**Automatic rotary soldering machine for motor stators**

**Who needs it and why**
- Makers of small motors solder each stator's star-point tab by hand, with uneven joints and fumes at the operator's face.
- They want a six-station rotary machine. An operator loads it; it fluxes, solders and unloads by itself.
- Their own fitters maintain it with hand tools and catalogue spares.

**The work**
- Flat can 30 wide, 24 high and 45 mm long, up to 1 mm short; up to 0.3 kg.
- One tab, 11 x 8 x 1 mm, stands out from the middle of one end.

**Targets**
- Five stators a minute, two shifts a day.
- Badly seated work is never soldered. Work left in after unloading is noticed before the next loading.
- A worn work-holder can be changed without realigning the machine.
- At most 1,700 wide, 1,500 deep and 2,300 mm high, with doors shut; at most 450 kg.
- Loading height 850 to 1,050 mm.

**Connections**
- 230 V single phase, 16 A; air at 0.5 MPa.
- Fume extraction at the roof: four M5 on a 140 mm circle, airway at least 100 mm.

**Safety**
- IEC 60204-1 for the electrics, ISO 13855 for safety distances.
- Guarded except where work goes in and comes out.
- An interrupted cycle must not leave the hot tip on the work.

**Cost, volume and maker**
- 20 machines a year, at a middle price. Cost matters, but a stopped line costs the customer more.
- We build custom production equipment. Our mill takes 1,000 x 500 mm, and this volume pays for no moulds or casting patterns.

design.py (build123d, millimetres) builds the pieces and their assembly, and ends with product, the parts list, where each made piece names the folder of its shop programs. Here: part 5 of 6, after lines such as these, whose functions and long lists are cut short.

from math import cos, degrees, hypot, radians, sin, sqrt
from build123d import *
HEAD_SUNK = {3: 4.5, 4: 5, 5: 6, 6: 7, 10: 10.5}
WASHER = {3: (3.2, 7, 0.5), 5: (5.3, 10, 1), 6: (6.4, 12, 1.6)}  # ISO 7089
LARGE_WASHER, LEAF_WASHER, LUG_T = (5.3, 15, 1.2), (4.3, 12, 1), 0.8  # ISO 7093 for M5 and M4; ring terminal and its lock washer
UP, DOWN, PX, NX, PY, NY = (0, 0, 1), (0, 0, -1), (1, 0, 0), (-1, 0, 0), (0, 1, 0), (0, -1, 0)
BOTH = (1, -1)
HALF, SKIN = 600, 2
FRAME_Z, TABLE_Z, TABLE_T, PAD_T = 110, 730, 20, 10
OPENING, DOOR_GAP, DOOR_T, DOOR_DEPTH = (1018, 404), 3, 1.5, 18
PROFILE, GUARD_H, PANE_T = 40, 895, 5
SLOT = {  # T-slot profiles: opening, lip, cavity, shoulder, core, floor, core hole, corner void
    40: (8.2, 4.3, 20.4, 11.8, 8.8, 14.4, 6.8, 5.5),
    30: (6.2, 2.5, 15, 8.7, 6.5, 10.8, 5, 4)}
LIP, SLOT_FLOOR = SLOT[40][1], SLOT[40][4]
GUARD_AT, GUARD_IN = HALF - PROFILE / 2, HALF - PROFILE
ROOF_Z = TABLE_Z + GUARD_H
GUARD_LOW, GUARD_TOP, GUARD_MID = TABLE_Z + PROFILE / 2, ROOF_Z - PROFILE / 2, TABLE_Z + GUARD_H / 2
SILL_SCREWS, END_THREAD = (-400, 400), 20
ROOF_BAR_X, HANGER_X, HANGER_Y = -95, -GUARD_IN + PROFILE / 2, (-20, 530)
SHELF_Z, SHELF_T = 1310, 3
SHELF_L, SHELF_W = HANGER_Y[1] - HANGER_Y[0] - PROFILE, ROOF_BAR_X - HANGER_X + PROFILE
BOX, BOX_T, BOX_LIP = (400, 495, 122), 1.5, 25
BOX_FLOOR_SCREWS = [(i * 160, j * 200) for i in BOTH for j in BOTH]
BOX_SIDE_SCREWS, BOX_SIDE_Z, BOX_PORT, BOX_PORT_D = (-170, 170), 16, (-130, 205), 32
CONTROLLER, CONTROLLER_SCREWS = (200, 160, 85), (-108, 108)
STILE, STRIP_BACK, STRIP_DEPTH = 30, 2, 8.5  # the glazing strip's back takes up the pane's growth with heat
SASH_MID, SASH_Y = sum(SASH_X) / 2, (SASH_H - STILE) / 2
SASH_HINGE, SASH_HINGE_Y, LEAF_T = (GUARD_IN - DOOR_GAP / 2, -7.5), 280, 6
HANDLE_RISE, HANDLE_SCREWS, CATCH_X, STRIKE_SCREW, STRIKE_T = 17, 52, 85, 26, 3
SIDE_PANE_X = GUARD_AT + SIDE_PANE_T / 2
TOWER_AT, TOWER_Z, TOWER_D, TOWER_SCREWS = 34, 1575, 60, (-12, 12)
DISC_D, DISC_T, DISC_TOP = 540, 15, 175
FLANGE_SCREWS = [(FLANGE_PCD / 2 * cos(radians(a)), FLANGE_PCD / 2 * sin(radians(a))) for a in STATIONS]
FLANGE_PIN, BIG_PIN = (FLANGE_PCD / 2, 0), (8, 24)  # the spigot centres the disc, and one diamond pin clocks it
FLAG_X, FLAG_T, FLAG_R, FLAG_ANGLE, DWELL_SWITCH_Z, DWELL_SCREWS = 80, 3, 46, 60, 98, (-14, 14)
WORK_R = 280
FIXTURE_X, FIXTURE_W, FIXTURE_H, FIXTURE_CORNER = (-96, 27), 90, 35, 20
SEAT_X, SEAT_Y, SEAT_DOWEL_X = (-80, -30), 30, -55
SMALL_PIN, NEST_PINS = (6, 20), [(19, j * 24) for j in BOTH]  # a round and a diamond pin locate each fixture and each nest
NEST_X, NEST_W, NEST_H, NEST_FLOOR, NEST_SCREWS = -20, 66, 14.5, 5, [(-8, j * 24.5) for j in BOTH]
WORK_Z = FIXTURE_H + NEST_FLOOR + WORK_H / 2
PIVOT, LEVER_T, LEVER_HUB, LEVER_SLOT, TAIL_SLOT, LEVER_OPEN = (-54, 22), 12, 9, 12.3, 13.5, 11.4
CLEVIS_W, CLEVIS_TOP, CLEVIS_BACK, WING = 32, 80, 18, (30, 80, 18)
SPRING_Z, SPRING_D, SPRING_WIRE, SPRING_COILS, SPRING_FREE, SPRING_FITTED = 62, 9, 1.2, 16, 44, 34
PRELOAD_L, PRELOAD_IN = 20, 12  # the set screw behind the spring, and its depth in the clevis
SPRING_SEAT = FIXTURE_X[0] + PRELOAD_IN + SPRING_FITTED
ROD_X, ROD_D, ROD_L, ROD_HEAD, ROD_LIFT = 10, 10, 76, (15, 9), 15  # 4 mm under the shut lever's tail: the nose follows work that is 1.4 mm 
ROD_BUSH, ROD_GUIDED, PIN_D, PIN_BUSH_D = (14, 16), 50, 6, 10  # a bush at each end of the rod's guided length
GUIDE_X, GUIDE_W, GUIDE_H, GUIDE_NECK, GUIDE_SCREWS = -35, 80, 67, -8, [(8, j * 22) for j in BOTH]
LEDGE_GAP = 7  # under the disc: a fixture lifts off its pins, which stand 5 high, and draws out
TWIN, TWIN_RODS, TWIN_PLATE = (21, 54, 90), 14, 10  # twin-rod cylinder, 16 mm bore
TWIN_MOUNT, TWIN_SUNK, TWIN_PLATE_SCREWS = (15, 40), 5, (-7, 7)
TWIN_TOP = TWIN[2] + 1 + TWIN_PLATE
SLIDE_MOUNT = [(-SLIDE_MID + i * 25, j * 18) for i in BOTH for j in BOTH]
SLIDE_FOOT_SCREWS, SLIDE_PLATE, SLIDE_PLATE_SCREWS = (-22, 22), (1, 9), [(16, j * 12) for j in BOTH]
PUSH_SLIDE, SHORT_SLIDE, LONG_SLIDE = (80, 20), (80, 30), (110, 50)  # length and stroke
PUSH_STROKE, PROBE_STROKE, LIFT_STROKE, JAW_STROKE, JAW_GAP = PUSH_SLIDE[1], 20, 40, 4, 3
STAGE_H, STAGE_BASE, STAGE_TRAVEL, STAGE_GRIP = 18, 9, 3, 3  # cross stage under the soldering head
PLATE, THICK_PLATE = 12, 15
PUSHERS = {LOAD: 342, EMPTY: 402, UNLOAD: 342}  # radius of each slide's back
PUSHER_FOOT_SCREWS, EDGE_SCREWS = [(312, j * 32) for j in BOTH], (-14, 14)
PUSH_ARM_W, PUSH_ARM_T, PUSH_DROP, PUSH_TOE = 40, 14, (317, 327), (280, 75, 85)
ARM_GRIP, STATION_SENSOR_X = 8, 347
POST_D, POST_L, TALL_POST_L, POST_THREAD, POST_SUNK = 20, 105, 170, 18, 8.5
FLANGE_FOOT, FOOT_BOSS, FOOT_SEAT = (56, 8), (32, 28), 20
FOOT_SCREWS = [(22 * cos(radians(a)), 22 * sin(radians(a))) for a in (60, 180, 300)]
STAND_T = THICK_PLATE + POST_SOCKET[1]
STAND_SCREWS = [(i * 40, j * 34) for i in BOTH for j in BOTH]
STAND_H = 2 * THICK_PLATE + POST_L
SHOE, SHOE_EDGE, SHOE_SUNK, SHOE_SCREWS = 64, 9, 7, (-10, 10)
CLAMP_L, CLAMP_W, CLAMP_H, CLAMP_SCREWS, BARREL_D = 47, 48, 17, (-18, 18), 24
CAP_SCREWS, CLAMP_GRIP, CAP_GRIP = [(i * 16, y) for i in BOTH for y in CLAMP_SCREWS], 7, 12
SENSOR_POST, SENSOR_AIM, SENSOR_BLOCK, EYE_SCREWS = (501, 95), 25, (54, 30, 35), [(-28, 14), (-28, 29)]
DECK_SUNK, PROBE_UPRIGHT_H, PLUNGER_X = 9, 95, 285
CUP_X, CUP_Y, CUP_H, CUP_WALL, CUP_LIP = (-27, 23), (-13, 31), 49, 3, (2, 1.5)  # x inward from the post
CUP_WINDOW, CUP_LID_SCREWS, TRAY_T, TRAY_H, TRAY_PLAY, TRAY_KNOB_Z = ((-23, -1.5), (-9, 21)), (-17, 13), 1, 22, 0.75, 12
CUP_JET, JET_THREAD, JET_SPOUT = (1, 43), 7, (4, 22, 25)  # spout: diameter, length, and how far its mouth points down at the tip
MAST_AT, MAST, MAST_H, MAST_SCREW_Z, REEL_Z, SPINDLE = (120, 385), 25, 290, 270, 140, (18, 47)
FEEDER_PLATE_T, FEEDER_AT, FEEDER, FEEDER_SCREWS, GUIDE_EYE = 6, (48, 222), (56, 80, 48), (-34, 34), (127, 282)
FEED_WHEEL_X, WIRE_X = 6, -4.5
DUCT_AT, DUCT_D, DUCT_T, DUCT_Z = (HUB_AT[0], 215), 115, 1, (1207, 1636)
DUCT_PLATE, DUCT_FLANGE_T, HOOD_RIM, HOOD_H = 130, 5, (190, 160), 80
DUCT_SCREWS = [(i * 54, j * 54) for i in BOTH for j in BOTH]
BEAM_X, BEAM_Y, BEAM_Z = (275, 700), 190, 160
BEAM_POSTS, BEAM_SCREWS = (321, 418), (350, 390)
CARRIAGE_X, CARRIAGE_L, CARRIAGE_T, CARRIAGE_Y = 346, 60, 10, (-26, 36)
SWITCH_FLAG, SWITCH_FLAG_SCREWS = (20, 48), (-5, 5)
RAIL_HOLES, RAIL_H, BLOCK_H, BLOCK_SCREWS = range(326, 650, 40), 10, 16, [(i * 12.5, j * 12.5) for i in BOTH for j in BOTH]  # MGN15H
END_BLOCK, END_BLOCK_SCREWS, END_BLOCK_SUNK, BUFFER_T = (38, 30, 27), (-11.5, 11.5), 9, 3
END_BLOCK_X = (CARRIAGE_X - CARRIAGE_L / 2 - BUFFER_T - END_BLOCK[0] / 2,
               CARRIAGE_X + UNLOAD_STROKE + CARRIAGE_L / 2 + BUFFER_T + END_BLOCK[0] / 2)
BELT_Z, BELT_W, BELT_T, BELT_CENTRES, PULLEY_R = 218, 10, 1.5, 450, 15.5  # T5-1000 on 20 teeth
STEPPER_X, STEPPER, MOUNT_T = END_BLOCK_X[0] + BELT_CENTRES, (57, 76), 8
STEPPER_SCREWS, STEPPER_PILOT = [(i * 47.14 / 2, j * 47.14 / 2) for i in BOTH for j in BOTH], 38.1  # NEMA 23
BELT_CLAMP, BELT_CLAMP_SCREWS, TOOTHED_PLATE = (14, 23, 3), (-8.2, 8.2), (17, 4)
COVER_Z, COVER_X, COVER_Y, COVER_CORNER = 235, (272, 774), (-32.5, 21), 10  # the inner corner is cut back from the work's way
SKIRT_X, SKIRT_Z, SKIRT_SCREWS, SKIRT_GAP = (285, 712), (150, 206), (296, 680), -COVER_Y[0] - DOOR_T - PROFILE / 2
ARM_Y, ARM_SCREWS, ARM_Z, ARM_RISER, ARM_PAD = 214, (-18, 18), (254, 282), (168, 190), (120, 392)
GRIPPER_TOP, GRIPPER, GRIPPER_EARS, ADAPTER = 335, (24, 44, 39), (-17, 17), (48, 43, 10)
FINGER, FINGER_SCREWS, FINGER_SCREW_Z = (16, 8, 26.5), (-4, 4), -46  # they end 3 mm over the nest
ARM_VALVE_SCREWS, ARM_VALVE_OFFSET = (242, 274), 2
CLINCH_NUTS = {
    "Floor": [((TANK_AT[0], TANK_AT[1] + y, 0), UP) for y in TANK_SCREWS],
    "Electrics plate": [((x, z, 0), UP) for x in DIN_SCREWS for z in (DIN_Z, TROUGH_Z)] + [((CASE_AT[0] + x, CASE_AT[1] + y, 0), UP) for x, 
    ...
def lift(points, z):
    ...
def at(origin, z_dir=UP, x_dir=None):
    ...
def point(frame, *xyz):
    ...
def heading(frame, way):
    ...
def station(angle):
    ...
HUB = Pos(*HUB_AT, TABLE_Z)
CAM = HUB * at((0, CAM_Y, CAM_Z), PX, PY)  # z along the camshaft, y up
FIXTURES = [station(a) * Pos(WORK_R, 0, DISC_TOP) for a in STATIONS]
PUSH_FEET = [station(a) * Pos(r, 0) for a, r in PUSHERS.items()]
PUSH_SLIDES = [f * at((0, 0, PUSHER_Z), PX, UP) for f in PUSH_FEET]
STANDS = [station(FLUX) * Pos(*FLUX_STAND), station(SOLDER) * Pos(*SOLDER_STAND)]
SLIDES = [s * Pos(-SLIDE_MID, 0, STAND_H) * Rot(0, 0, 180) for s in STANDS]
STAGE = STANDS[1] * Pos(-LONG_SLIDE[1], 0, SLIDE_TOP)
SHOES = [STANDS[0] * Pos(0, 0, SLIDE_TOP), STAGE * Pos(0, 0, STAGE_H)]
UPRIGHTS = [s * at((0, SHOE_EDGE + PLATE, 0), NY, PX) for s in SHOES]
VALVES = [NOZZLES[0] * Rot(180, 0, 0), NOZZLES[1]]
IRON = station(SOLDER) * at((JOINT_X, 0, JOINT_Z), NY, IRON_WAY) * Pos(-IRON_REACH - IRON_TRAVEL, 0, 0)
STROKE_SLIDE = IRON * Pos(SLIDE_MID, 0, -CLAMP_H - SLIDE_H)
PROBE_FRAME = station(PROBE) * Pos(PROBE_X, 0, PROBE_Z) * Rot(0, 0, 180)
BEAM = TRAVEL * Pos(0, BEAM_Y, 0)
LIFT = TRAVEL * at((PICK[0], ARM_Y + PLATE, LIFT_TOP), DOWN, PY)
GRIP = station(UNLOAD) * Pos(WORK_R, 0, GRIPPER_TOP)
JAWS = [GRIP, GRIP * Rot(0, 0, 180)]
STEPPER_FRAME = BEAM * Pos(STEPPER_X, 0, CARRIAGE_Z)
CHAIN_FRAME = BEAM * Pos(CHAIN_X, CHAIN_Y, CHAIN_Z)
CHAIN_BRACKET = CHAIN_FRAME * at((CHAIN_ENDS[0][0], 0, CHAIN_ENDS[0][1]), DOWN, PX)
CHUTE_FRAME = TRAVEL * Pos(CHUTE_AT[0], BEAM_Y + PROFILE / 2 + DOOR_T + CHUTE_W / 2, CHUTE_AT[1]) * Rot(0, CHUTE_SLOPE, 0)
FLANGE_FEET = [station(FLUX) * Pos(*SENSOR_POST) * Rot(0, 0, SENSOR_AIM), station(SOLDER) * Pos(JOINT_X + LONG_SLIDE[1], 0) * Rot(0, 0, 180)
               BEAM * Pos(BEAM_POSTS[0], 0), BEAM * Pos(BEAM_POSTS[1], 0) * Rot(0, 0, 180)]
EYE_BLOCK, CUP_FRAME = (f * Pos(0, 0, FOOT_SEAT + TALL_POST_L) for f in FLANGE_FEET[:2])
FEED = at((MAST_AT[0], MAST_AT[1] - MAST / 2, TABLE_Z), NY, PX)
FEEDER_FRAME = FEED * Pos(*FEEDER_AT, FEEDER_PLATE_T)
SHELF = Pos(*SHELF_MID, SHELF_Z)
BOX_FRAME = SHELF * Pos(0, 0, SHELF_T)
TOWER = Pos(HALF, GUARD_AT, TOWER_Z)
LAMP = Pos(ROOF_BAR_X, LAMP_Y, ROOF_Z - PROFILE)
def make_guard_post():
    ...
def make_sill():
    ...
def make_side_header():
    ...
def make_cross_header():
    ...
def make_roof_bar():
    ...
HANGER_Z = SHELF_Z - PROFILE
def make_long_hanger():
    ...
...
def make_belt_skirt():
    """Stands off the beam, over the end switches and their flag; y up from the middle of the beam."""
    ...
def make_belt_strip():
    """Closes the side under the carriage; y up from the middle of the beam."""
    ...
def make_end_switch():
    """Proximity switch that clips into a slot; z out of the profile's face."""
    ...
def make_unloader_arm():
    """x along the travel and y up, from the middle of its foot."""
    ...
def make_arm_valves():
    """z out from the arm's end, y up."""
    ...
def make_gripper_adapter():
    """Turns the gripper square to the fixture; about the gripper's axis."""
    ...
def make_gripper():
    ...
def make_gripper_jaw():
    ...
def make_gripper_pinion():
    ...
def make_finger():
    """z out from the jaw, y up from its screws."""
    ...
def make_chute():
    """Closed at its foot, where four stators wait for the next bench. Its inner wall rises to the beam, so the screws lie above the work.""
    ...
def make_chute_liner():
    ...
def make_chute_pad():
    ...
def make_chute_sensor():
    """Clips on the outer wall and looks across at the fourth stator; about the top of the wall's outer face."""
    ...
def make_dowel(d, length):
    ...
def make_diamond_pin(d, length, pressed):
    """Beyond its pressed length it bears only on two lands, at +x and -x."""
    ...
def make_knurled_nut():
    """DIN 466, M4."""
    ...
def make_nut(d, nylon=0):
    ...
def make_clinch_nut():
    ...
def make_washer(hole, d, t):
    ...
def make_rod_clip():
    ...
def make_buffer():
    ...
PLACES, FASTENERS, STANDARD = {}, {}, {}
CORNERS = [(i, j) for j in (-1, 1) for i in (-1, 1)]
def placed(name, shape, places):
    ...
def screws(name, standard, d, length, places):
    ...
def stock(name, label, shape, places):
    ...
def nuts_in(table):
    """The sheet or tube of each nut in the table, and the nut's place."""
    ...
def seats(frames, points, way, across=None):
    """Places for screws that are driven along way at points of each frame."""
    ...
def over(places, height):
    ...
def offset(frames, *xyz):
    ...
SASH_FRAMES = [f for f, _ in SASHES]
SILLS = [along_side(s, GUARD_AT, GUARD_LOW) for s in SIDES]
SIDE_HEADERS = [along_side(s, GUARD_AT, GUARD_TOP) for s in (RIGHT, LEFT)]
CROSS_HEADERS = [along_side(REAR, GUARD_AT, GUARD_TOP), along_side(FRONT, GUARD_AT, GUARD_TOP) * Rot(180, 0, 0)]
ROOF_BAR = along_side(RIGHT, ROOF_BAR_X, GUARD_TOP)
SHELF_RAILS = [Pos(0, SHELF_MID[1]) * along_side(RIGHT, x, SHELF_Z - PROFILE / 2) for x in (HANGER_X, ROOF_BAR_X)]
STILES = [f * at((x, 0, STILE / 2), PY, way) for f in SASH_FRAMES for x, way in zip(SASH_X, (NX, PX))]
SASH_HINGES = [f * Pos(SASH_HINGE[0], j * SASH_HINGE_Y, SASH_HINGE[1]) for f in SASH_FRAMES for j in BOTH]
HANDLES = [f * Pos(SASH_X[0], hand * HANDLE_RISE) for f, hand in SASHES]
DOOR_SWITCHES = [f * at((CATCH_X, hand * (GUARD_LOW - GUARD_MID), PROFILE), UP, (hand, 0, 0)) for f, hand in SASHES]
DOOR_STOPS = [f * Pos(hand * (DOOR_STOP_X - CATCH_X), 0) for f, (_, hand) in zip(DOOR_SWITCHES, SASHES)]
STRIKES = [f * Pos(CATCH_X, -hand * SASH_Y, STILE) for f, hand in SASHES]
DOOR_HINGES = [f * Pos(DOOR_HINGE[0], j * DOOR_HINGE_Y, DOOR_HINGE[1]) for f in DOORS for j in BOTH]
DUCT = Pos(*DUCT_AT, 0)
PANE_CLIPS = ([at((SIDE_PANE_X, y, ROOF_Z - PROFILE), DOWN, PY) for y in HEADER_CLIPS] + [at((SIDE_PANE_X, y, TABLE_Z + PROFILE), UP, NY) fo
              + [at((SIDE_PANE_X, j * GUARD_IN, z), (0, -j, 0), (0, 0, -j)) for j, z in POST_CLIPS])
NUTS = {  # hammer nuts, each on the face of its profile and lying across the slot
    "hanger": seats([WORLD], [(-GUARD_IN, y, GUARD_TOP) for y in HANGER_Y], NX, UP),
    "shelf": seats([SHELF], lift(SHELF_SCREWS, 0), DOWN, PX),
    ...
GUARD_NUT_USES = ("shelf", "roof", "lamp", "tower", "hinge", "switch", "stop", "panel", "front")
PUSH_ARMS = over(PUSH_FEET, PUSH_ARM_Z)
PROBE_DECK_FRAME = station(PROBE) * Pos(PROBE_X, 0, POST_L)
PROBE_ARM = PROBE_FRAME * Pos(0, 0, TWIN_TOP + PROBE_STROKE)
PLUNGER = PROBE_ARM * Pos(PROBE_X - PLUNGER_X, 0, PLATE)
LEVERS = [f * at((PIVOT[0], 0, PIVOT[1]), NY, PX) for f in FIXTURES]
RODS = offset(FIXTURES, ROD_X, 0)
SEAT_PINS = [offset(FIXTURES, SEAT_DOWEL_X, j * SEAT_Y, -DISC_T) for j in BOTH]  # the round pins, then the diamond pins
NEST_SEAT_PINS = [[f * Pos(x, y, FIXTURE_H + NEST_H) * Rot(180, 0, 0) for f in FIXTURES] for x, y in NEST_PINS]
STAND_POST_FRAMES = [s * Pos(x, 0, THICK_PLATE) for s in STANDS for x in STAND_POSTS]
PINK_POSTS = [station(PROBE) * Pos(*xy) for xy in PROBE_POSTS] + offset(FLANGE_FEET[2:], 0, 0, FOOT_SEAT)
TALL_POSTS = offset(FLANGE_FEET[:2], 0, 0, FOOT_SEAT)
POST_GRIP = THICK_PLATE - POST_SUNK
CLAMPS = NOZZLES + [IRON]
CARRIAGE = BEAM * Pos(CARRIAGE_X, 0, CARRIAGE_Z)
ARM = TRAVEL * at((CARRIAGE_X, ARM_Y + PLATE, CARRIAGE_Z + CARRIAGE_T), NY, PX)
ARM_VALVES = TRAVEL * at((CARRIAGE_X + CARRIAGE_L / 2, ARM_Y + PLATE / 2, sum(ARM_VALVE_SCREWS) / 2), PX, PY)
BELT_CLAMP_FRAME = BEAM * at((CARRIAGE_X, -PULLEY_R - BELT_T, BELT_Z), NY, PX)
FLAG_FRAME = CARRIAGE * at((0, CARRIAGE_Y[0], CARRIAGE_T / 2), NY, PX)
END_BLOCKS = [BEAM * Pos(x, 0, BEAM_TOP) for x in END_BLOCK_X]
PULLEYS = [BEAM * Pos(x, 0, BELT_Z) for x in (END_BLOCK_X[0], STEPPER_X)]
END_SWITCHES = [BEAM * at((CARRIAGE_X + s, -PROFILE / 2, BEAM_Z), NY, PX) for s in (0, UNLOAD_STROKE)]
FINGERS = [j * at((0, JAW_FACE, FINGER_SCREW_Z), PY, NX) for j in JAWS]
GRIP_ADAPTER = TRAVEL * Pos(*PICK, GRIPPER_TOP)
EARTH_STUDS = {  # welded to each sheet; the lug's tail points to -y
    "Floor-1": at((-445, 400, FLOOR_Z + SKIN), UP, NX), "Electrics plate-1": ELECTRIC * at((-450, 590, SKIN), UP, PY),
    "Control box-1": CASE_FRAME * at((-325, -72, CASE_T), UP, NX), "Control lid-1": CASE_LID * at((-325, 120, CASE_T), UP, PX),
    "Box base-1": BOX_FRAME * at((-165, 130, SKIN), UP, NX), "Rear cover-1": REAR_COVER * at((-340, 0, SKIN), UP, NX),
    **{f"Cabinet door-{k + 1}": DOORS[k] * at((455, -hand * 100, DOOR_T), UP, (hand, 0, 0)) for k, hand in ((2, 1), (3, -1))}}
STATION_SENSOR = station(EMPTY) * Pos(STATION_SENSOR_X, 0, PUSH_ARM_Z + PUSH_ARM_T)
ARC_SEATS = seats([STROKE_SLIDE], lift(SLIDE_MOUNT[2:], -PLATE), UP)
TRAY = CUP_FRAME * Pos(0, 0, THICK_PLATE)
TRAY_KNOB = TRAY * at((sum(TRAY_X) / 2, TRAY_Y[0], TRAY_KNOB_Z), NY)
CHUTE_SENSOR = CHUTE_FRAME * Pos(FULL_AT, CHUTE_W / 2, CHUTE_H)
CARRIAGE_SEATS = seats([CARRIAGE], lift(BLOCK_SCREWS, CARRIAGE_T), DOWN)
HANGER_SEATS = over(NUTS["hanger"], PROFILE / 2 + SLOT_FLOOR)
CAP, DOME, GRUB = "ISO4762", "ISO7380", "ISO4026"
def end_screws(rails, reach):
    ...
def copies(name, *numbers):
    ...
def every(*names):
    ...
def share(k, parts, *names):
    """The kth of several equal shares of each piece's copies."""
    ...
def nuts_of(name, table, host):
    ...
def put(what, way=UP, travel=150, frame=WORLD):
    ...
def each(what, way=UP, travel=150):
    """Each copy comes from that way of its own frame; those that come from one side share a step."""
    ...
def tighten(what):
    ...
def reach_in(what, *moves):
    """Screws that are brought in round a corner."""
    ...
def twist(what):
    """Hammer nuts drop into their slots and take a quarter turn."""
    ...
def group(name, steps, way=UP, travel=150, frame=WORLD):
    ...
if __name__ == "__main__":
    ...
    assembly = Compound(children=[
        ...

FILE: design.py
        *placed("Dwell flag", make_dwell_flag(), [CAM * Pos(0, 0, FLAG_X)]),  # Dwell flag
        *screws("Flag screw", CAP, 6, 12, [CAM * Pos(0, 0, FLAG_X + FLAG_T)]),  # Flag screw
        *placed("Disc", make_disc(), [HUB * Pos(0, 0, DISC_TOP - DISC_T)]),  # Disc
        *placed("Disc diamond pin", make_diamond_pin(*BIG_PIN, DISC_T - 1), [HUB * at((*FLANGE_PIN, DISC_TOP), DOWN, PY)]),  # Disc diamond pin
        *screws("Disc screw", CAP, 8, 30, seats([HUB], lift(FLANGE_SCREWS, DISC_TOP), DOWN)),  # Disc screw

        *placed("Fixture body", make_fixture_body(), FIXTURES),  # Fixture body
        *stock("Fixture dowel", "ISO2338 6x20", make_dowel(*SMALL_PIN), SEAT_PINS[0]),  # Fixture dowel
        *placed("Fixture diamond pin", make_diamond_pin(*SMALL_PIN, DISC_T - 1), SEAT_PINS[1]),  # Fixture diamond pin
        *screws("Fixture screw", CAP, 6, 40, seats(FIXTURES, [(x, j * SEAT_Y, FIXTURE_H - HEAD_SUNK[6]) for x in SEAT_X for j in BOTH], DOWN)),  # Fixture screw
        *placed("Guide block", make_guide_block(), FIXTURES),  # Guide block
        *screws("Guide screw", CAP, 6, 40, seats(FIXTURES, lift(GUIDE_SCREWS, FIXTURE_H - HEAD_SUNK[6]), DOWN)),  # Guide screw
        *placed("Rod bush", make_bush(ROD_D, *ROD_BUSH), [r * at((0, 0, z), way) for r in RODS for z, way in ((-ROD_BUSH[1], UP), (ROD_BUSH[1] - ROD_GUIDED, DOWN))]),  # Rod bush
        *placed("Push rod", make_push_rod(), RODS),  # Push rod
        *stock("Rod clip", "DIN6799 8", make_rod_clip(), over(RODS, -GUIDE_H - 1)),  # Rod clip
        *placed("Clevis", make_clevis(), FIXTURES),  # Clevis
        *placed("Lever", make_lever(), LEVERS),  # Lever
        *placed("Lever bush", make_bush(PIN_D, PIN_BUSH_D, LEVER_T), over(LEVERS, -LEVER_T / 2)),  # Lever bush
        *stock("Lever pin", "ISO2338 6x32", make_dowel(PIN_D, CLEVIS_W), over(LEVERS, -CLEVIS_W / 2)),  # Lever pin
        *placed("Clamp spring", make_clamp_spring(), [f * at((SPRING_SEAT, 0, SPRING_Z), NX) for f in FIXTURES]),  # Clamp spring
        *screws("Preload screw", GRUB, 12, PRELOAD_L, seats(FIXTURES, [(FIXTURE_X[0] + PRELOAD_IN - PRELOAD_L, 0, SPRING_Z)], PX)),  # Preload screw
        *stock("Preload nut", "ISO4035 M12", make_nut(12), seats(FIXTURES, [(FIXTURE_X[0], 0, SPRING_Z)], PX, UP)),  # Preload nut
        *placed("Nest", make_nest(), over(FIXTURES, FIXTURE_H)),  # Nest
        *stock("Nest dowel", "ISO2338 6x20", make_dowel(*SMALL_PIN), NEST_SEAT_PINS[0]),  # Nest dowel
        *placed("Nest diamond pin", make_diamond_pin(*SMALL_PIN, DISC_T - 1), NEST_SEAT_PINS[1]),  # Nest diamond pin
        *screws("Nest screw", CAP, 4, 16, seats(FIXTURES, lift(NEST_SCREWS, FIXTURE_H + NEST_H - HEAD_SUNK[4]), DOWN)),  # Nest screw
        *placed("Stator", make_stator(), over(FIXTURES, WORK_Z)),  # Stator

        *placed("Pusher foot", make_pusher_foot(), PUSH_FEET[::2]),  # Pusher foot
        *placed("Long pusher foot", make_long_pusher_foot(), PUSH_FEET[1:2]),  # Long pusher foot
        *screws("Pusher foot screw", CAP, 6, 25, seats([station(a) for a in PUSHERS], lift(PUSHER_FOOT_SCREWS, PLATE), DOWN)),  # Pusher foot screw
        *placed("Pusher upright", make_pusher_upright(), over(PUSH_FEET, PLATE)),  # Pusher upright
        *screws("Edge screw", CAP, 5, 16, seats(PUSH_FEET, [(-PLATE / 2, y, HEAD_SUNK[5]) for y in EDGE_SCREWS], UP) + seats([PROBE_DECK_FRAME], [(PLATE / 2, y, DECK_SUNK) for y in EDGE_SCREWS], UP)),  # Edge screw
        *placed("Pusher slide", make_slide_body(*PUSH_SLIDE), PUSH_SLIDES),  # Pusher slide
        *placed("Pusher slide table", make_slide_table(*PUSH_SLIDE), PUSH_SLIDES),  # Pusher slide table
        *screws("Pusher slide screw", CAP, 5, 16, seats(PUSH_SLIDES, lift(SLIDE_MOUNT, HEAD_SUNK[5] - PLATE), UP)),  # Pusher slide screw
        *placed("Short cylinder", make_twin_cylinder(PROBE_STROKE), [PROBE_FRAME]),  # Short cylinder
        *placed("Short cylinder rods", make_twin_rods(PROBE_STROKE), over([PROBE_FRAME], PROBE_STROKE)),  # Short cylinder rods
        *screws("Cylinder screw", CAP, 5, 25, seats([PROBE_FRAME, LIFT], [(TWIN[0] - TWIN_SUNK, 0, z) for z in TWIN_MOUNT], NX)),  # Cylinder screw
        *placed("Push arm", make_push_arm(), PUSH_ARMS[::2]),  # Push arm
        *placed("Long push arm", make_long_push_arm(), PUSH_ARMS[1:2]),  # Long push arm
        *screws("Arm screw", CAP, 5, 16, seats(PUSH_ARMS, lift(SLIDE_PLATE_SCREWS, ARM_GRIP), DOWN) + seats([PROBE_ARM], [(TWIN[0] / 2, y, ARM_GRIP) for y in TWIN_PLATE_SCREWS], DOWN)),  # Arm screw
        *screws("Toe screw", CAP, 8, 10, [station(a) * Pos(WORK_R + ROD_X, 0, PUSH_TOE[2]) for a in PUSHERS]),  # Toe screw
        *placed("Station sensor", make_station_sensor(), [STATION_SENSOR]),  # Station sensor
        *stock("Sensor nut", "ISO4032 M6", make_nut(6), seats([STATION_SENSOR], [(0, 0, -PUSH_ARM_T)], UP)),  # Sensor nut

        *placed("Stand base", make_stand_base(), STANDS),  # Stand base
        *screws("Stand screw", CAP, 6, 30, seats(STANDS, lift(STAND_SCREWS, STAND_T), DOWN)),  # Stand screw
        *placed("Stand post", make_post(), STAND_POST_FRAMES),  # Stand post
        *placed("Pink post", make_post(), PINK_POSTS),  # Pink post
        *placed("Tall post", make_tall_post(), TALL_POSTS),  # Tall post
        *placed("Flange foot", make_flange_foot(), FLANGE_FEET),  # Flange foot
        *screws("Flange screw", CAP, 5, 20, seats(FLANGE_FEET, lift(FOOT_SCREWS, FLANGE_FOOT[1]), DOWN)),  # Flange screw
        *screws("Lower post screw", CAP, 8, 20, seats(STAND_POST_FRAMES + TALL_POSTS + PINK_POSTS[2:], [(0, 0, -POST_GRIP)], UP)),  # Lower post screw
        *screws("Upper post screw", CAP, 8, 20, over(STAND_POST_FRAMES + PINK_POSTS, POST_L + POST_GRIP) + over(TALL_POSTS, TALL_POST_L + POST_GRIP)),  # Upper post screw
        *placed("Stand top", make_stand_top(), over(STANDS, STAND_H - STAND_T)),  # Stand top
        *placed("Short slide", make_slide_body(*SHORT_SLIDE), [SLIDES[0], STROKE_SLIDE]),  # Short slide
        *placed("Short slide table", make_slide_table(*SHORT_SLIDE), [SLIDES[0], STROKE_SLIDE]),  # Short slide table
        *placed("Long slide", make_slide_body(*LONG_SLIDE), [SLIDES[1]]),  # Long slide
        *placed("Long slide table", make_slide_table(*LONG_SLIDE), [SLIDES[1] * Pos(LONG_SLIDE[1], 0)]),  # Long slide table
        *screws("Slide screw", CAP, 5, 25, seats(SLIDES, lift(SLIDE_MOUNT, -STAND_T), UP)),  # Slide screw
        *placed("Cross stage", make_cross_stage(), [STAGE]),  # Cross stage
        *placed("Cross stage top", make_cross_stage_top(), [STAGE]),  # Cross stage top
        *screws("Stage screw", CAP, 5, 10, seats([STAGE], [(0, y, STAGE_GRIP) for y in CLAMP_SCREWS], DOWN)),  # Stage screw
        *placed("Slide shoe", make_slide_shoe(), SHOES),  # Slide shoe
        *screws("Shoe screw", CAP, 5, 12, seats(SHOES, [(x, 0, PLATE - SHOE_SUNK) for x in SLIDE_FOOT_SCREWS], DOWN)),  # Shoe screw
        *screws("Upright screw", CAP, 5, 16, seats(UPRIGHTS, [(x, PLATE / 2, HEAD_SUNK[5]) for x in SHOE_SCREWS], UP)),  # Upright screw
        *placed("Nozzle upright", make_nozzle_upright(), UPRIGHTS[:1]),  # Nozzle upright
        *placed("Clamp base", make_clamp_base(), CLAMPS),  # Clamp base
        *screws("Clamp base screw", CAP, 5, 14, seats(CLAMPS, [(0, y, CLAMP_GRIP - CLAMP_H) for y in CLAMP_SCREWS], DOWN)),  # Clamp base screw
        *placed("Clamp cap", make_clamp_cap(), [f * Rot(180, 0, 0) for f in CLAMPS]),  # Clamp cap
        *screws("Clamp cap screw", CAP, 4, 20, seats(CLAMPS, lift(CAP_SCREWS, CAP_GRIP), DOWN)),  # Clamp cap screw
        *placed("Flux valve", make_flux_valve(), VALVES),  # Flux valve
        *placed("Valve cap", make_valve_cap(), VALVES),  # Valve cap
        *placed("Valve needle", make_valve_needle(), VALVES),  # Valve needle
        *placed("Lower elbow", make_valve_elbow(), VALVES[:1]),  # Lower elbow
        *placed("Upper elbow", make_valve_elbow(), VALVES[1:]),  # Upper elbow
        *placed("Sensor block", make_sensor_block(), [EYE_BLOCK]),  # Sensor block
        *placed("Photo eye", make_photo_eye(), [EYE_BLOCK * Pos(0, SENSOR_BLOCK[1] / 2)]),  # Photo eye
        *screws("Eye screw", CAP, 3, 16, seats([EYE_BLOCK], [(x, SENSOR_BLOCK[1] / 2 + 10, z) for x, z in EYE_SCREWS], NY)),  # Eye screw
        *placed("Probe deck", make_probe_deck(), [PROBE_DECK_FRAME]),  # Probe deck
        *placed("Probe upright", make_probe_upright(), [PROBE_DECK_FRAME * Pos(0, 0, THICK_PLATE) * Rot(0, 0, 180)]),  # Probe upright
        *placed("Probe arm", make_probe_arm(), [PROBE_ARM]),  # Probe arm
        *placed("Plunger", make_plunger(), [PLUNGER]),  # Plunger
        *placed("Plunger tip", make_plunger_tip(), [PLUNGER]),  # Plunger tip
        *placed("Head upright", make_head_upright(), UPRIGHTS[1:]),  # Head upright
        *placed("Arc pin", make_arc_pin(), seats([STROKE_SLIDE], lift(SLIDE_MOUNT[:2], 0), UP)),  # Arc pin
        *stock("Arc washer", "ISO7089 M5", make_washer(*WASHER[5]), ARC_SEATS),  # Arc washer
        *screws("Arc screw", CAP, 5, 20, over(ARC_SEATS, WASHER[5][2])),  # Arc screw
        *placed("Soldering iron", make_iron(), [IRON]),  # Soldering iron
        *placed("Wire needle", make_wire_needle(), [IRON]),  # Wire needle
        *screws("Needle screw", CAP, 4, 12, seats([IRON], [(0, y, CLAMP_H + 4) for y in CLAMP_SCREWS], DOWN)),  # Needle screw
        *placed("Cleaning cup", make_cleaning_cup(), [CUP_FRAME]),  # Cleaning cup
        *placed("Air jet", make_air_jet(), [CUP_FRAME * at((CUP_JET[0], CUP_Y[1], CUP_JET[1]), PY, NX)]),  # Air jet
        *placed("Cup lid", make_cup_lid(), over([CUP_FRAME], CUP_H)),  # Cup lid
        *screws("Cup lid screw", DOME, 3, 6, seats([CUP_FRAME], lift(CUP_LID_SEATS, CUP_H + TRAY_T), DOWN)),  # Cup lid screw
        *placed("Dross tray", make_dross_tray(), [TRAY]),  # Dross tray
        *screws("Tray screw", DOME, 4, 10, seats([TRAY_KNOB], [(0, 0, -TRAY_T)], UP)),  # Tray screw
        *stock("Tray knob", "DIN466 M4", make_knurled_nut(), [TRAY_KNOB]),  # Tray knob
        *placed("Mast", make_mast(), [Pos(*MAST_AT, TABLE_Z)]),  # Mast
        *placed("Feeder plate", make_feeder_plate(), [FEED]),  # Feeder plate
        *screws("Mast screw", CAP, 5, 16, [FEED * Pos(0, MAST_SCREW_Z, FEEDER_PLATE_T)]),  # Mast screw
        *placed("Reel spindle", make_reel_spindle(), [FEED * Pos(0, REEL_Z, FEEDER_PLATE_T)]),  # Reel spindle
        *placed("Solder reel", make_solder_reel(), [FEED * Pos(0, REEL_Z, FEEDER_PLATE_T + 0.15)]),  # Solder reel
        *placed("Reel knob", make_reel_knob(), [FEED * Pos(0, REEL_Z, FEEDER_PLATE_T + SPINDLE[1])]),  # Reel knob
        *screws("Spindle screw", CAP, 8, 45, seats([FEED], [(0, REEL_Z, -MAST)], UP)),  # Spindle screw
        *placed("Wire feeder", make_wire_feeder(), [FEEDER_FRAME]),  # Wire feeder
        *placed("Feed wheel", make_feed_wheel(), [FEEDER_FRAME * Pos(FEED_WHEEL_X, 0, FEEDER[2] - 6)]),  # Feed wheel
        *screws("Feeder screw", CAP, 4, 10, seats([FEEDER_FRAME], [(0, y, 4) for y in FEEDER_SCREWS], DOWN)),  # Feeder screw
        *placed("Wire eye", make_wire_eye(), [FEED * Pos(*GUIDE_EYE, FEEDER_PLATE_T)]),  # Wire eye

        *placed("Beam saddle", make_beam_saddle(), [BEAM * Pos(sum(BEAM_POSTS) / 2, 0, FOOT_SEAT + POST_L)]),  # Beam saddle
        *placed("Beam", make_beam(), [BEAM * at((BEAM_X[0], 0, BEAM_Z), PX, PY)]),  # Beam
        *screws("Beam screw", DOME, 8, 45, [BEAM * Pos(x, 0, BEAM_Z + SLOT_FLOOR) for x in BEAM_SCREWS]),  # Beam screw
        *placed("Ball rail", make_ball_rail(), over([CARRIAGE], -BLOCK_H)),  # Ball rail
        *placed("Ball block", make_ball_block(), over([CARRIAGE], -BLOCK_H)),  # Ball block
        *placed("Rail nut", make_slot_nut(PROFILE, 3), NUTS["rail"]),  # Rail nut
        *screws("Rail screw", CAP, 3, 12, over(NUTS["rail"], RAIL_H - HEAD_SUNK[3])),  # Rail screw
        *placed("End block", make_end_block(), END_BLOCKS),  # End block
        *placed("Beam nut", make_slot_nut(PROFILE, 5), NUTS["end block"] + NUTS["strip"] + NUTS["skirt"]),  # Beam nut
        *screws("End block screw", CAP, 5, 25, over(NUTS["end block"], END_BLOCK[2] - END_BLOCK_SUNK)),  # End block screw
        *stock("Buffer", "FOOT 10x3", make_buffer(), [b * at((i * END_BLOCK[0] / 2, 0, BLOCK_H + CARRIAGE_T / 2), (-i, 0, 0)) for b, i in zip(END_BLOCKS, BOTH)]),  # Buffer
        *placed("Idler stud", make_idler_stud(), over(END_BLOCKS[:1], END_BLOCK[2])),  # Idler stud
        *placed("Idler", make_idler(), PULLEYS[:1]),  # Idler
        *placed("Cover stud", make_cover_stud(), over(END_BLOCKS[1:], END_BLOCK[2])),  # Cover stud
        *placed("Motor mount", make_motor_mount(), [STEPPER_FRAME]),  # Motor mount
        *screws("Mount screw", CAP, 8, 20, seats([BEAM], [(BEAM_X[1] + PLATE / 2, 0, BEAM_Z)], NX)),  # Mount screw
        *placed("Stepper", make_stepper(), [STEPPER_FRAME]),  # Stepper
        *placed("Stepper shaft", make_stepper_shaft(), [STEPPER_FRAME]),  # Stepper shaft
        *screws("Stepper screw", DOME, 5, 16, seats([STEPPER_FRAME], lift(STEPPER_SCREWS, MOUNT_T), DOWN)),  # Stepper screw
        *placed("Drive pulley", make_drive_pulley(), PULLEYS[1:]),  # Drive pulley
        *screws("Pulley screw", GRUB, 4, 8, seats(PULLEYS[1:], [(11.5, 0, PULLEY_SCREW_Z)], NX)),  # Pulley screw
        *placed("Belt", make_belt(), offset(PULLEYS[:1], BELT_CENTRES / 2, 0)),  # Belt
        *placed("Carriage", make_carriage(), [CARRIAGE]),  # Carriage
        *stock("Carriage washer", "ISO7089 M3", make_washer(*WASHER[3]), CARRIAGE_SEATS),  # Carriage washer
        *screws("Carriage screw", CAP, 3, 14, over(CARRIAGE_SEATS, WASHER[3][2])),  # Carriage screw
        *placed("Belt clamp", make_belt_clamp(), [BELT_CLAMP_FRAME]),  # Belt clamp
        *placed("Toothed plate", make_toothed_plate(), [BELT_CLAMP_FRAME]),  # Toothed plate
        *screws("Belt clamp screw", CAP, 3, 16, seats([BELT_CLAMP_FRAME], [(0, y, BELT_CLAMP[2]) for y in BELT_CLAMP_SCREWS], DOWN)),  # Belt clamp screw
        *placed("Switch flag", make_switch_flag(), [FLAG_FRAME]),  # Switch flag
        *screws("Switch flag screw", DOME, 3, 8, seats([FLAG_FRAME], [(x, 0, SKIN) for x in SWITCH_FLAG_SCREWS], DOWN)),  # Switch flag screw
        *placed("Belt cover", make_belt_cover(), [BEAM * at((END_BLOCK_X[0], 0, COVER_Z + DOOR_T), DOWN, PX)]),  # Belt cover
        *screws("Belt cover screw", DOME, 4, 8, [BEAM * Pos(x, 0, COVER_Z + DOOR_T) for x in END_BLOCK_X]),  # Belt cover screw
        *placed("Chain bracket", make_chain_bracket(), [CHAIN_BRACKET]),  # Chain bracket
        *screws("Chain bracket screw", DOME, 4, 10, seats([CHAIN_BRACKET], CHAIN_BRACKET_SEATS, NY)),  # Chain bracket screw
        *placed("Energy chain", make_energy_chain(), [CHAIN_FRAME]),  # Energy chain
        *screws("Chain screw", DOME, 4, 8, seats([CHAIN_FRAME], CHAIN_SEATS, DOWN)),  # Chain screw
        *placed("End switch", make_end_switch(), END_SWITCHES),  # End switch
        *placed("Skirt spacer", make_washer(5.3, 12, SKIRT_GAP), NUTS["skirt"]),  # Skirt spacer
        *placed("Belt skirt", make_belt_skirt(), [BEAM * at((0, -PROFILE / 2 - SKIRT_GAP, BEAM_Z), NY, PX)]),  # Belt skirt
        *screws("Skirt screw", DOME, 5, 20, over(NUTS["skirt"], SKIRT_GAP + DOOR_T)),  # Skirt screw
        *placed("Unloader arm", make_unloader_arm(), [ARM]),  # Unloader arm
        *screws("Unloader arm screw", CAP, 5, 20, seats([ARM], [(x, -CARRIAGE_T, PLATE / 2) for x in ARM_SCREWS], PY)),  # Unloader arm screw
        *placed("Arm valves", make_arm_valves(), [ARM_VALVES]),  # Arm valves
        *screws("Arm valve screw", CAP, 4, 12, seats([ARM_VALVES], [(0, z - sum(ARM_VALVE_SCREWS) / 2, 4) for z in ARM_VALVE_SCREWS], DOWN)),  # Arm valve screw
        *placed("Lift cylinder", make_twin_cylinder(LIFT_STROKE), [LIFT]),  # Lift cylinder
        *placed("Lift rods", make_twin_rods(LIFT_STROKE), [LIFT]),  # Lift rods

        *placed("Gripper adapter", make_gripper_adapter(), [GRIP_ADAPTER]),  # Gripper adapter
        *screws("Lift screw", CAP, 5, 12, seats([LIFT], [(TWIN[0] / 2, y, TWIN_TOP + ADAPTER[2] - HEAD_SUNK[5]) for y in TWIN_PLATE_SCREWS], DOWN)),  # Lift screw
        *placed("Gripper", make_gripper(), [GRIP]),  # Gripper
        *placed("Gripper jaw", make_gripper_jaw(), JAWS),  # Gripper jaw
        *placed("Gripper pinion", make_gripper_pinion(), [GRIP]),  # Gripper pinion
        *screws("Gripper screw", CAP, 4, 14, seats([GRIP], [(x, 0, -6) for x in GRIPPER_EARS], UP)),  # Gripper screw
        *placed("Finger", make_finger(), FINGERS),  # Finger
        *screws("Finger screw", CAP, 3, 14, seats(FINGERS, [(x, 0, FINGER[1]) for x in FINGER_SCREWS], DOWN)),  # Finger screw
        *placed("Chute", make_chute(), [CHUTE_FRAME]),  # Chute
        *placed("Chute liner", make_chute_liner(), [CHUTE_FRAME]),  # Chute liner
        *placed("Chute pad", make_chute_pad(), [CHUTE_FRAME]),  # Chute pad
        *placed("Chute sensor", make_chute_sensor(), [CHUTE_SENSOR]),  # Chute sensor
        *placed("Belt strip", make_belt_strip(), [BEAM * at((0, PROFILE / 2 + DOOR_T, BEAM_Z), NY, PX)]),  # Belt strip
        *screws("Chute screw", DOME, 5, 10, over(NUTS["strip"][:2], 2 * DOOR_T)),  # Chute screw
        *screws("Strip screw", DOME, 5, 10, over(NUTS["strip"][2:], DOOR_T)),  # Strip screw

        *placed("Guard post", make_guard_post(), [Pos(i * GUARD_AT, j * GUARD_AT, TABLE_Z) for i, j in CORNERS]),  # Guard post
        *placed("Sill", make_sill(), SILLS),  # Sill
        *placed("Side header", make_side_header(), SIDE_HEADERS),  # Side header
        *placed("Cross header", make_cross_header(), CROSS_HEADERS),  # Cross header
        *screws("Corner screw", DOME, 8, 20, end_screws(SILLS + SIDE_HEADERS + CROSS_HEADERS, GUARD_IN + LIP)),  # Corner screw
        *screws("Sill screw", DOME, 8, 45, seats(SILLS, [(0, SLOT_FLOOR, z) for z in SILL_SCREWS], NY)),  # Sill screw
        *placed("Roof bar", make_roof_bar(), [ROOF_BAR]),  # Roof bar
        *screws("Roof bar screw", DOME, 8, 45, end_screws([ROOF_BAR], GUARD_AT + SLOT_FLOOR) + seats([ROOF_BAR], [(0, SLOT_FLOOR, -y) for y in HANGER_Y], NY)),  # Roof bar screw
        *placed("Long hanger", make_long_hanger(), [Pos(HANGER_X, y, HANGER_Z) for y in HANGER_Y]),  # Long hanger
        *placed("Short hanger", make_short_hanger(), [Pos(ROOF_BAR_X, y, HANGER_Z) for y in HANGER_Y]),  # Short hanger
        *placed("Hanger nut", make_slot_nut(PROFILE, 6), NUTS["hanger"]),  # Hanger nut
        *stock("Hanger washer", "ISO7089 M6", make_washer(*WASHER[6]), HANGER_SEATS),  # Hanger washer
        *screws("Hanger screw", DOME, 6, 40, over(HANGER_SEATS, WASHER[6][2])),  # Hanger screw
        *placed("Shelf rail", make_shelf_rail(), SHELF_RAILS),  # Shelf rail
        *screws("Shelf rail screw", DOME, 8, 45, end_screws(SHELF_RAILS, (SHELF_L + PROFILE) / 2 + SLOT_FLOOR)),  # Shelf rail screw
        *placed("Guard nut", make_slot_nut(PROFILE, 5), [n for use in GUARD_NUT_USES for n in NUTS[use]]),  # Guard nut
        *placed("Shelf", make_shelf(), [SHELF]),  # Shelf
        *screws("Shelf screw", DOME, 5, 10, over(NUTS["shelf"], SHELF_T)),  # Shelf screw
        *placed("Box base", make_box_base(), [BOX_FRAME]),  # Box base
        *stock("Clinch nut", "CLINCH M4", make_clinch_nut(), [place for _, place in nuts_in(CLINCH_NUTS)]),  # Clinch nut
        *placed("Heater controller", make_heater_controller(), over([BOX_FRAME], SKIN)),  # Heater controller
        *screws("Controller screw", DOME, 4, 12, seats([BOX_FRAME], [(s, 0, SKIN + 4) for s in CONTROLLER_SCREWS], DOWN)),  # Controller screw
        *placed("Grommet", make_grommet(), offset([BOX_FRAME], *BOX_PORT)),  # Grommet
        *placed("Box cover", make_box_cover(), [BOX_FRAME * Pos(0, 0, BOX[2]) * Rot(180, 0, 0)]),  # Box cover
        *screws("Box screw", DOME, 4, 8, seats([BOX_FRAME], lift(BOX_FLOOR_SCREWS, SKIN), DOWN)),  # Box screw
        *screws("Box cover screw", DOME, 4, 6, seats([BOX_FRAME, BOX_FRAME * Rot(0, 0, 180)], [(BOX[0] / 2, s, BOX_SIDE_Z) for s in BOX_SIDE_SCREWS], NX)),  # Box cover screw
        *placed("Lamp", make_lamp(), [LAMP]),  # Lamp
        *screws("Lamp screw", DOME, 5, 12, over(NUTS["lamp"], LEAF_T)),  # Lamp screw
        *placed("Side pane", make_side_pane(), [at((SIDE_PANE_X, 0, GUARD_MID), NX, NY)]),  # Side pane
        *placed("Pane clip", make_pane_clip(), PANE_CLIPS),  # Pane clip
        *placed("Left roof", make_left_roof(), [Pos(0, 0, ROOF_Z)]),  # Left roof
        *placed("Right roof", make_right_roof(), [Pos(0, 0, ROOF_Z)]),  # Right roof
        *placed("Front pane", make_front_pane(), [at((0, -HALF, GUARD_MID), NY, PX)]),  # Front pane
        *placed("Front washer", make_washer(*LARGE_WASHER), over(NUTS["front"], PANE_T)),  # Front washer
        *screws("Front screw", DOME, 5, 12, over(NUTS["front"], PANE_T + LARGE_WASHER[2])),  # Front screw
        *placed("Roof washer", make_washer(*LARGE_WASHER), over(NUTS["roof"], PANE_T)),  # Roof washer
        *screws("Roof screw", DOME, 5, 12, over(NUTS["roof"], PANE_T + LARGE_WASHER[2])),  # Roof screw
        *placed("Duct", make_duct(), over([DUCT], DUCT_Z[0])),  # Duct
        *placed("Hood", make_hood(), [DUCT * Pos(0, 0, DUCT_Z[0]) * Rot(180, 0, 0)]),  # Hood
        *placed("Duct flange", make_duct_flange(), over([DUCT], ROOF_Z - DUCT_FLANGE_T)),  # Duct flange
        *placed("Duct ring", make_duct_ring(), over([DUCT], ROOF_Z + PANE_T)),  # Duct ring
        *screws("Duct screw", DOME, 5, 12, seats([DUCT], lift(DUCT_SCREWS, ROOF_Z + PANE_T + SKIN), DOWN)),  # Duct screw
        *placed("Tower foot", make_tower_foot(), [TOWER]),  # Tower foot
        *placed("Tower pole", make_tower_pole(), offset([TOWER], TOWER_AT, 0)),  # Tower pole
        *placed("Green tier", make_tower_tier("green"), offset([TOWER], TOWER_AT, 0)),  # Green tier
        *placed("White tier", make_tower_tier("middle"), offset([TOWER], TOWER_AT, 0)),  # White tier
        *placed("Red tier", make_tower_tier("red"), offset([TOWER], TOWER_AT, 0)),  # Red tier
        *placed("Tower cap", make_tower_cap(), offset([TOWER], TOWER_AT, 0)),  # Tower cap
        *screws("Tower screw", DOME, 5, 12, over(NUTS["tower"], LEAF_T)),  # Tower screw
        *placed("Stile", make_stile(), STILES),  # Stile
        *placed("Sash rail", make_sash_rail(), [f * at((SASH_MID, j * SASH_Y, STILE / 2), PX, PY) for f in SASH_FRAMES for j in BOTH]),  # Sash rail
        *placed("Sash pane", make_sash_pane(), offset(SASH_FRAMES, SASH_MID, 0, (STILE - PANE_T) / 2)),  # Sash pane
        *placed("Glazing strip", make_glazing_strip(), PLACES["Sash pane"]),  # Glazing strip
        *screws("Sash screw", DOME, 6, 35, seats(STILES, [(SLOT[STILE][4], 0, j * SASH_Y) for j in BOTH], NX)),  # Sash screw
        *placed("Sash hinge", make_sash_hinge(), SASH_HINGES),  # Sash hinge
        *placed("Sash hinge leaf", make_sash_hinge_leaf(), SASH_HINGES),  # Sash hinge leaf
        *screws("Hinge screw", DOME, 5, 12, over(NUTS["hinge"], LEAF_T)),  # Hinge screw
        *placed("Leaf nut", make_slot_nut(STILE, 4), NUTS["leaf"]),  # Leaf nut
        *screws("Leaf screw", DOME, 4, 12, over(NUTS["leaf"], LEAF_T)),  # Leaf screw
        *placed("Sash handle", make_sash_handle(), HANDLES),  # Sash handle
        *placed("Handle nut", make_slot_nut(STILE, 4), NUTS["handle"]),  # Handle nut
        *screws("Handle screw", DOME, 4, 12, over(NUTS["handle"], LEAF_T)),  # Handle screw
        *placed("Door strike", make_door_strike(), STRIKES),  # Door strike
        *placed("Strike nut", make_slot_nut(STILE, 4), NUTS["strike"]),  # Strike nut
        *screws("Strike screw", DOME, 4, 10, over(NUTS["strike"], STRIKE_T)),  # Strike screw
        *placed("Door switch", make_door_switch(), DOOR_SWITCHES),  # Door switch
        *placed("Door stop", make_door_stop(), DOOR_STOPS),  # Door stop
        *screws("Switch screw", DOME, 5, 12, over(NUTS["switch"] + NUTS["stop"], LEAF_T)),  # Switch screw
    ])

    S235, DC01, AL, AL_PROFILE, AL_SHEET, STAINLESS = "mild steel S235", "steel DC01", "aluminium 6061-T6", "aluminium 6063-T6", "aluminium 5052-H32", "stainless steel 304"
    GREY, BEIGE, PALE, WHITE, BLACK, TINT = "#857e77 paint", "#eadfd5 paint", "#bcc6e0 paint", "#f6f6f6 paint", "#1c1c1e paint", "clear #58e2dc"
    ANODISED = {name: colour + " anodised" for name, colour in dict(black="#1c1c1e", pale="#bcc6e0", champagne="#ddd2c8", satin="#ffffff", clear="#c8cacc",
                                                                     red="#e01818", bronze="#c79a78", pink="#e260e2").items()}
    INDEXER = "globoidal cam indexer gearbox, 80 mm centres, 6 stops, 270 degree cam"
    FOOT = "levelling foot M16 x 100 with lock nut, 100 mm pad"
    GEARMOTOR = "right-angle geared motor with hollow shaft, 230 V 200 W 15:1 with 2 N m spring brake"
    TWIN_20, TWIN_40 = (f"twin-rod air cylinder 16 x {s} with ball bushings, throttles and reed switches" for s in (PROBE_STROKE, LIFT_STROKE))
    SLIDE_20, SLIDE_30, SLIDE_50 = (f"air cylinder with ball-guided slide table, 16 x {s[1]} with stroke adjuster, throttles and reed switches" for s in (PUSH_SLIDE, SHORT_SLIDE, LONG_SLIDE))
    CROSS_STAGE, GAUGE = "ball-guided cross stage 50 x 64, 6 mm travel, with lead screw and lock", "spring plunger gauge M8, 24 V, 0 to 10 V over 15 mm, 2 N"
    VALVE, TOWER_LIGHT, BUTTON_STATION = "air-operated flux valve with PTFE seals", "signal tower 24 V 3 W, red and green, on a pole", "control station 24 V with start and emergency stop button"
    GRIPPER_UNIT, STEPPER_UNIT = "parallel gripper with a 16 mm air cylinder, rack and pinion and reed switches", "NEMA 23 stepper motor 24 V 3 A 1.2 N m"
    FEEDER_UNIT, LATCH, RAIL = "solder wire feeder with NEMA 17 stepper 24 V 1.5 A and wire switches", "quarter-turn flush latch with detent and key lock", "miniature ball rail MGN15H x 340"

    FIXTURE_PARTS = every("Fixture body", "Fixture dowel", "Fixture diamond pin", "Fixture screw", "Guide block", "Guide screw", "Rod bush", "Clevis", "Lever pin", "Clamp spring", "Preload screw", "Preload nut",
                          "Nest", "Nest dowel", "Nest diamond pin", "Nest screw", "Stator")
    PUSH_ARM_COPIES, PUSH_FOOT_COPIES = ["Push arm-1", "Long push arm-1", "Push arm-2"], ["Pusher foot-1", "Long pusher foot-1", "Pusher foot-2"]
    SASH_PARTS = ("Stile", "Sash rail", "Sash pane", "Glazing strip", "Sash screw", "Sash hinge leaf", "Leaf nut", "Leaf screw", "Sash handle", "Handle nut", "Handle screw", "Door strike", "Strike nut", "Strike screw")
    CLAMP_PARTS = ("Clamp base", "Clamp base screw", "Clamp cap", "Clamp cap screw")
    INDEXER_PARTS = every("Indexer housing", "Indexer lid", "Output cover", "Eccentric cover", "Output seal", "Input seal", "Small bearing cup", "Small bearing cone",
                          "Large bearing cup", "Large bearing cone", "Turret", "Camshaft")
    LOW_RAILS, TOP_RAILS = ["Plain rail-1", "Plain rail-2", "Gauge rail-1", "Cover rail-1"], ["Plain rail-3", "Plain rail-4", "Button rail-1", "Cover rail-2"]
    RAIL_POSTS = [(1, 3), (2, 4), (1, 2), (3, 4)]
    GUARD_NUTS = iter(copies("Guard nut"))
    NUTS_FOR = {use: [next(GUARD_NUTS) for _ in NUTS[use]] for use in GUARD_NUT_USES}
    RAIL_COPIES = every("Sill", "Side header", "Cross header")

    def rail_with_screws(k):
        """Its two screws slide down the posts' slots, and are drawn tight through the key holes."""
        return group(RAIL_COPIES[k], put([RAIL_COPIES[k]]) + tighten(share(k, 8, "Corner screw")), UP, GUARD_H if k < 4 else 60)

    def fixture_steps(k):
        f, own = FIXTURES[k], lambda *names: share(k, 6, *names)
        return (group(f"guide {k + 1}", put(own("Guide block")) + each(own("Rod bush"), UP, 60) + put(own("Fixture body")) + tighten(own("Guide screw"))
                      + put(own("Push rod"), UP, 120) + put(own("Rod clip"), PX, 60, f))[:1]
                + [{"put": [f"@guide {k + 1}"], "path": [[0, 0, LEDGE_GAP - 1], list(Vector(heading(f, PX)) * 140)]}]
                + group(f"clamp {k + 1}", put(own("Lever")) + each(own("Lever bush"), UP, 20) + put(own("Clevis"), NX, 60, f) + each(own("Lever pin"), UP, 40)
                        + each(own("Clamp spring"), UP, 50) + tighten(own("Preload screw")) + each(own("Preload nut"), UP, 15), UP, 100)
                + tighten(own("Fixture screw")) + group(f"nest {k + 1}", put(own("Nest")) + put(own("Nest dowel", "Nest diamond pin"), DOWN, 30), UP, 60) + tighten(own("Nest screw")) + put(own("Stator"), UP, 40))

    def pusher_steps(k):
        own = lambda *names: share(k, 4, *names)
        return (group(f"pusher {k + 1}", put(copies("Pusher upright", k + 1)) + put([PUSH_FOOT_COPIES[k]], DOWN) + tighten(own("Edge screw"))
                      + put(share(k, 3, "Pusher slide", "Pusher slide table"), PX, 40, PUSH_FEET[k]) + tighten(share(k, 3, "Pusher slide screw"))
                      + put([PUSH_ARM_COPIES[k]]) + tighten(own("Arm screw")) + tighten(copies("Toe screw", k + 1)) + (put(["Station sensor-1"], UP, 30) + put(["Sensor nut-1"], DOWN, 15)) * (k == 1), PX, 100, PUSH_FEET[k])
                + tighten(share(k, 3, "Pusher foot screw")))

    def stand_steps(k, slide):
        own = lambda *names: share(k, 2, *names)
        posts = (2 * k + 1, 2 * k + 2)
        return (group(f"stand {k + 1}", put(own("Stand top")) + put(own("Stand post"), DOWN) + tighten(copies("Upper post screw", *posts)) + put(slide) + tighten(own("Slide screw"))
                      + put(own("Stand base"), DOWN) + tighten(copies("Lower post screw", *posts)))
                + [s for n, j in enumerate(BOTH) for s in reach_in(own("Stand screw")[n::2], (0, 0, 45), tuple(Vector(heading(STANDS[k], PY)) * j * 60))])

    def clamp_steps(k, held):
        base, base_screws, cap, cap_screws = (share(k, 3, name) for name in CLAMP_PARTS)
        return put(base, UP, 40, CLAMPS[k]) + tighten(base_screws) + put(held, UP, 40, CLAMPS[k]) + put(cap, UP, 40, CLAMPS[k]) + tighten(cap_screws)

    def earth_parts(host):
        n = list(EARTH_STUDS).index(host) + 1 if host in EARTH_STUDS else None
        return [f"Earth {part}-{n}" for part in ("stud", "lug", "washer", "nut") if n]

    def sheet_steps(host):
        """A sheet with its clinch nuts and earth stud."""
        return put([host]) + each(nuts_of("Clinch nut", CLINCH_NUTS, host), UP, 10) + each(earth_parts(host)[:1], UP, 15)

    def lug_steps(host):
        return [s for part in earth_parts(host)[1:] for s in each([part], UP, 15)]

    def door_steps(k):
        """It is hung open, swung shut and pinned; its leaves are drawn tight when it hangs true."""
        door, hinge, own = f"Cabinet door-{k + 1}", DOOR_HINGES[2 * k], lambda *names: share(k, 4, *names)
        build, hang = group(f"door {k + 1}", sheet_steps(door) + each(own("Door hinge leaf"), DOWN, 20) + each(own("Door leaf washer"), UP, 15) + tighten(own("Door leaf screw"))
                            + lug_steps(door) + each(own("Latch case", "Latch handle"), DOWN, 80) + tighten(own("Latch case screw")), DOWN, 100, hinge)
        return [build, {**hang, "turn": {"at": point(hinge, 0, 0, 0), "axis": heading(hinge, NY), "angle": 90}}] + each(own("Hinge pin"), UP, 55)

    def sash_steps(k):
        f, own = SASH_FRAMES[k], lambda *names: share(k, 4, *names)
        return (group(f"sash {k + 1}", put(own("Sash pane")) + [{"put": own("Glazing strip"), "in_place": "wound"}] + put(own("Sash rail")[:1], PY, 30, f) + put(own("Sash rail")[1:], NY, 30, f) + each(own("Stile"), PX, 30)
                      + tighten(own("Sash screw")) + twist(own("Leaf nut", "Handle nut", "Strike nut")) + each(own("Sash handle"), DOWN, 20) + tighten(own("Handle screw"))
                      + each(own("Door strike"), UP, 20) + tighten(own("Strike screw")), DOWN, 80, f)
                + [s for n in (2 * k, 2 * k + 1) for s in each(share(n, 8, "Sash hinge", "Sash hinge leaf"), DOWN, 20)] + tighten(own("Hinge screw")) + tighten(own("Leaf screw")))

    product = {
        "name": "Automatic rotary soldering machine",
        "yearly": 20,
        "pieces": {
            **{name: {"bought": label, "finish": "blackened steel" if label.startswith(CAP) else "zinc steel"} for name, label in FASTENERS.items()},
            **{name: {"bought": label} for name, label in STANDARD.items()},
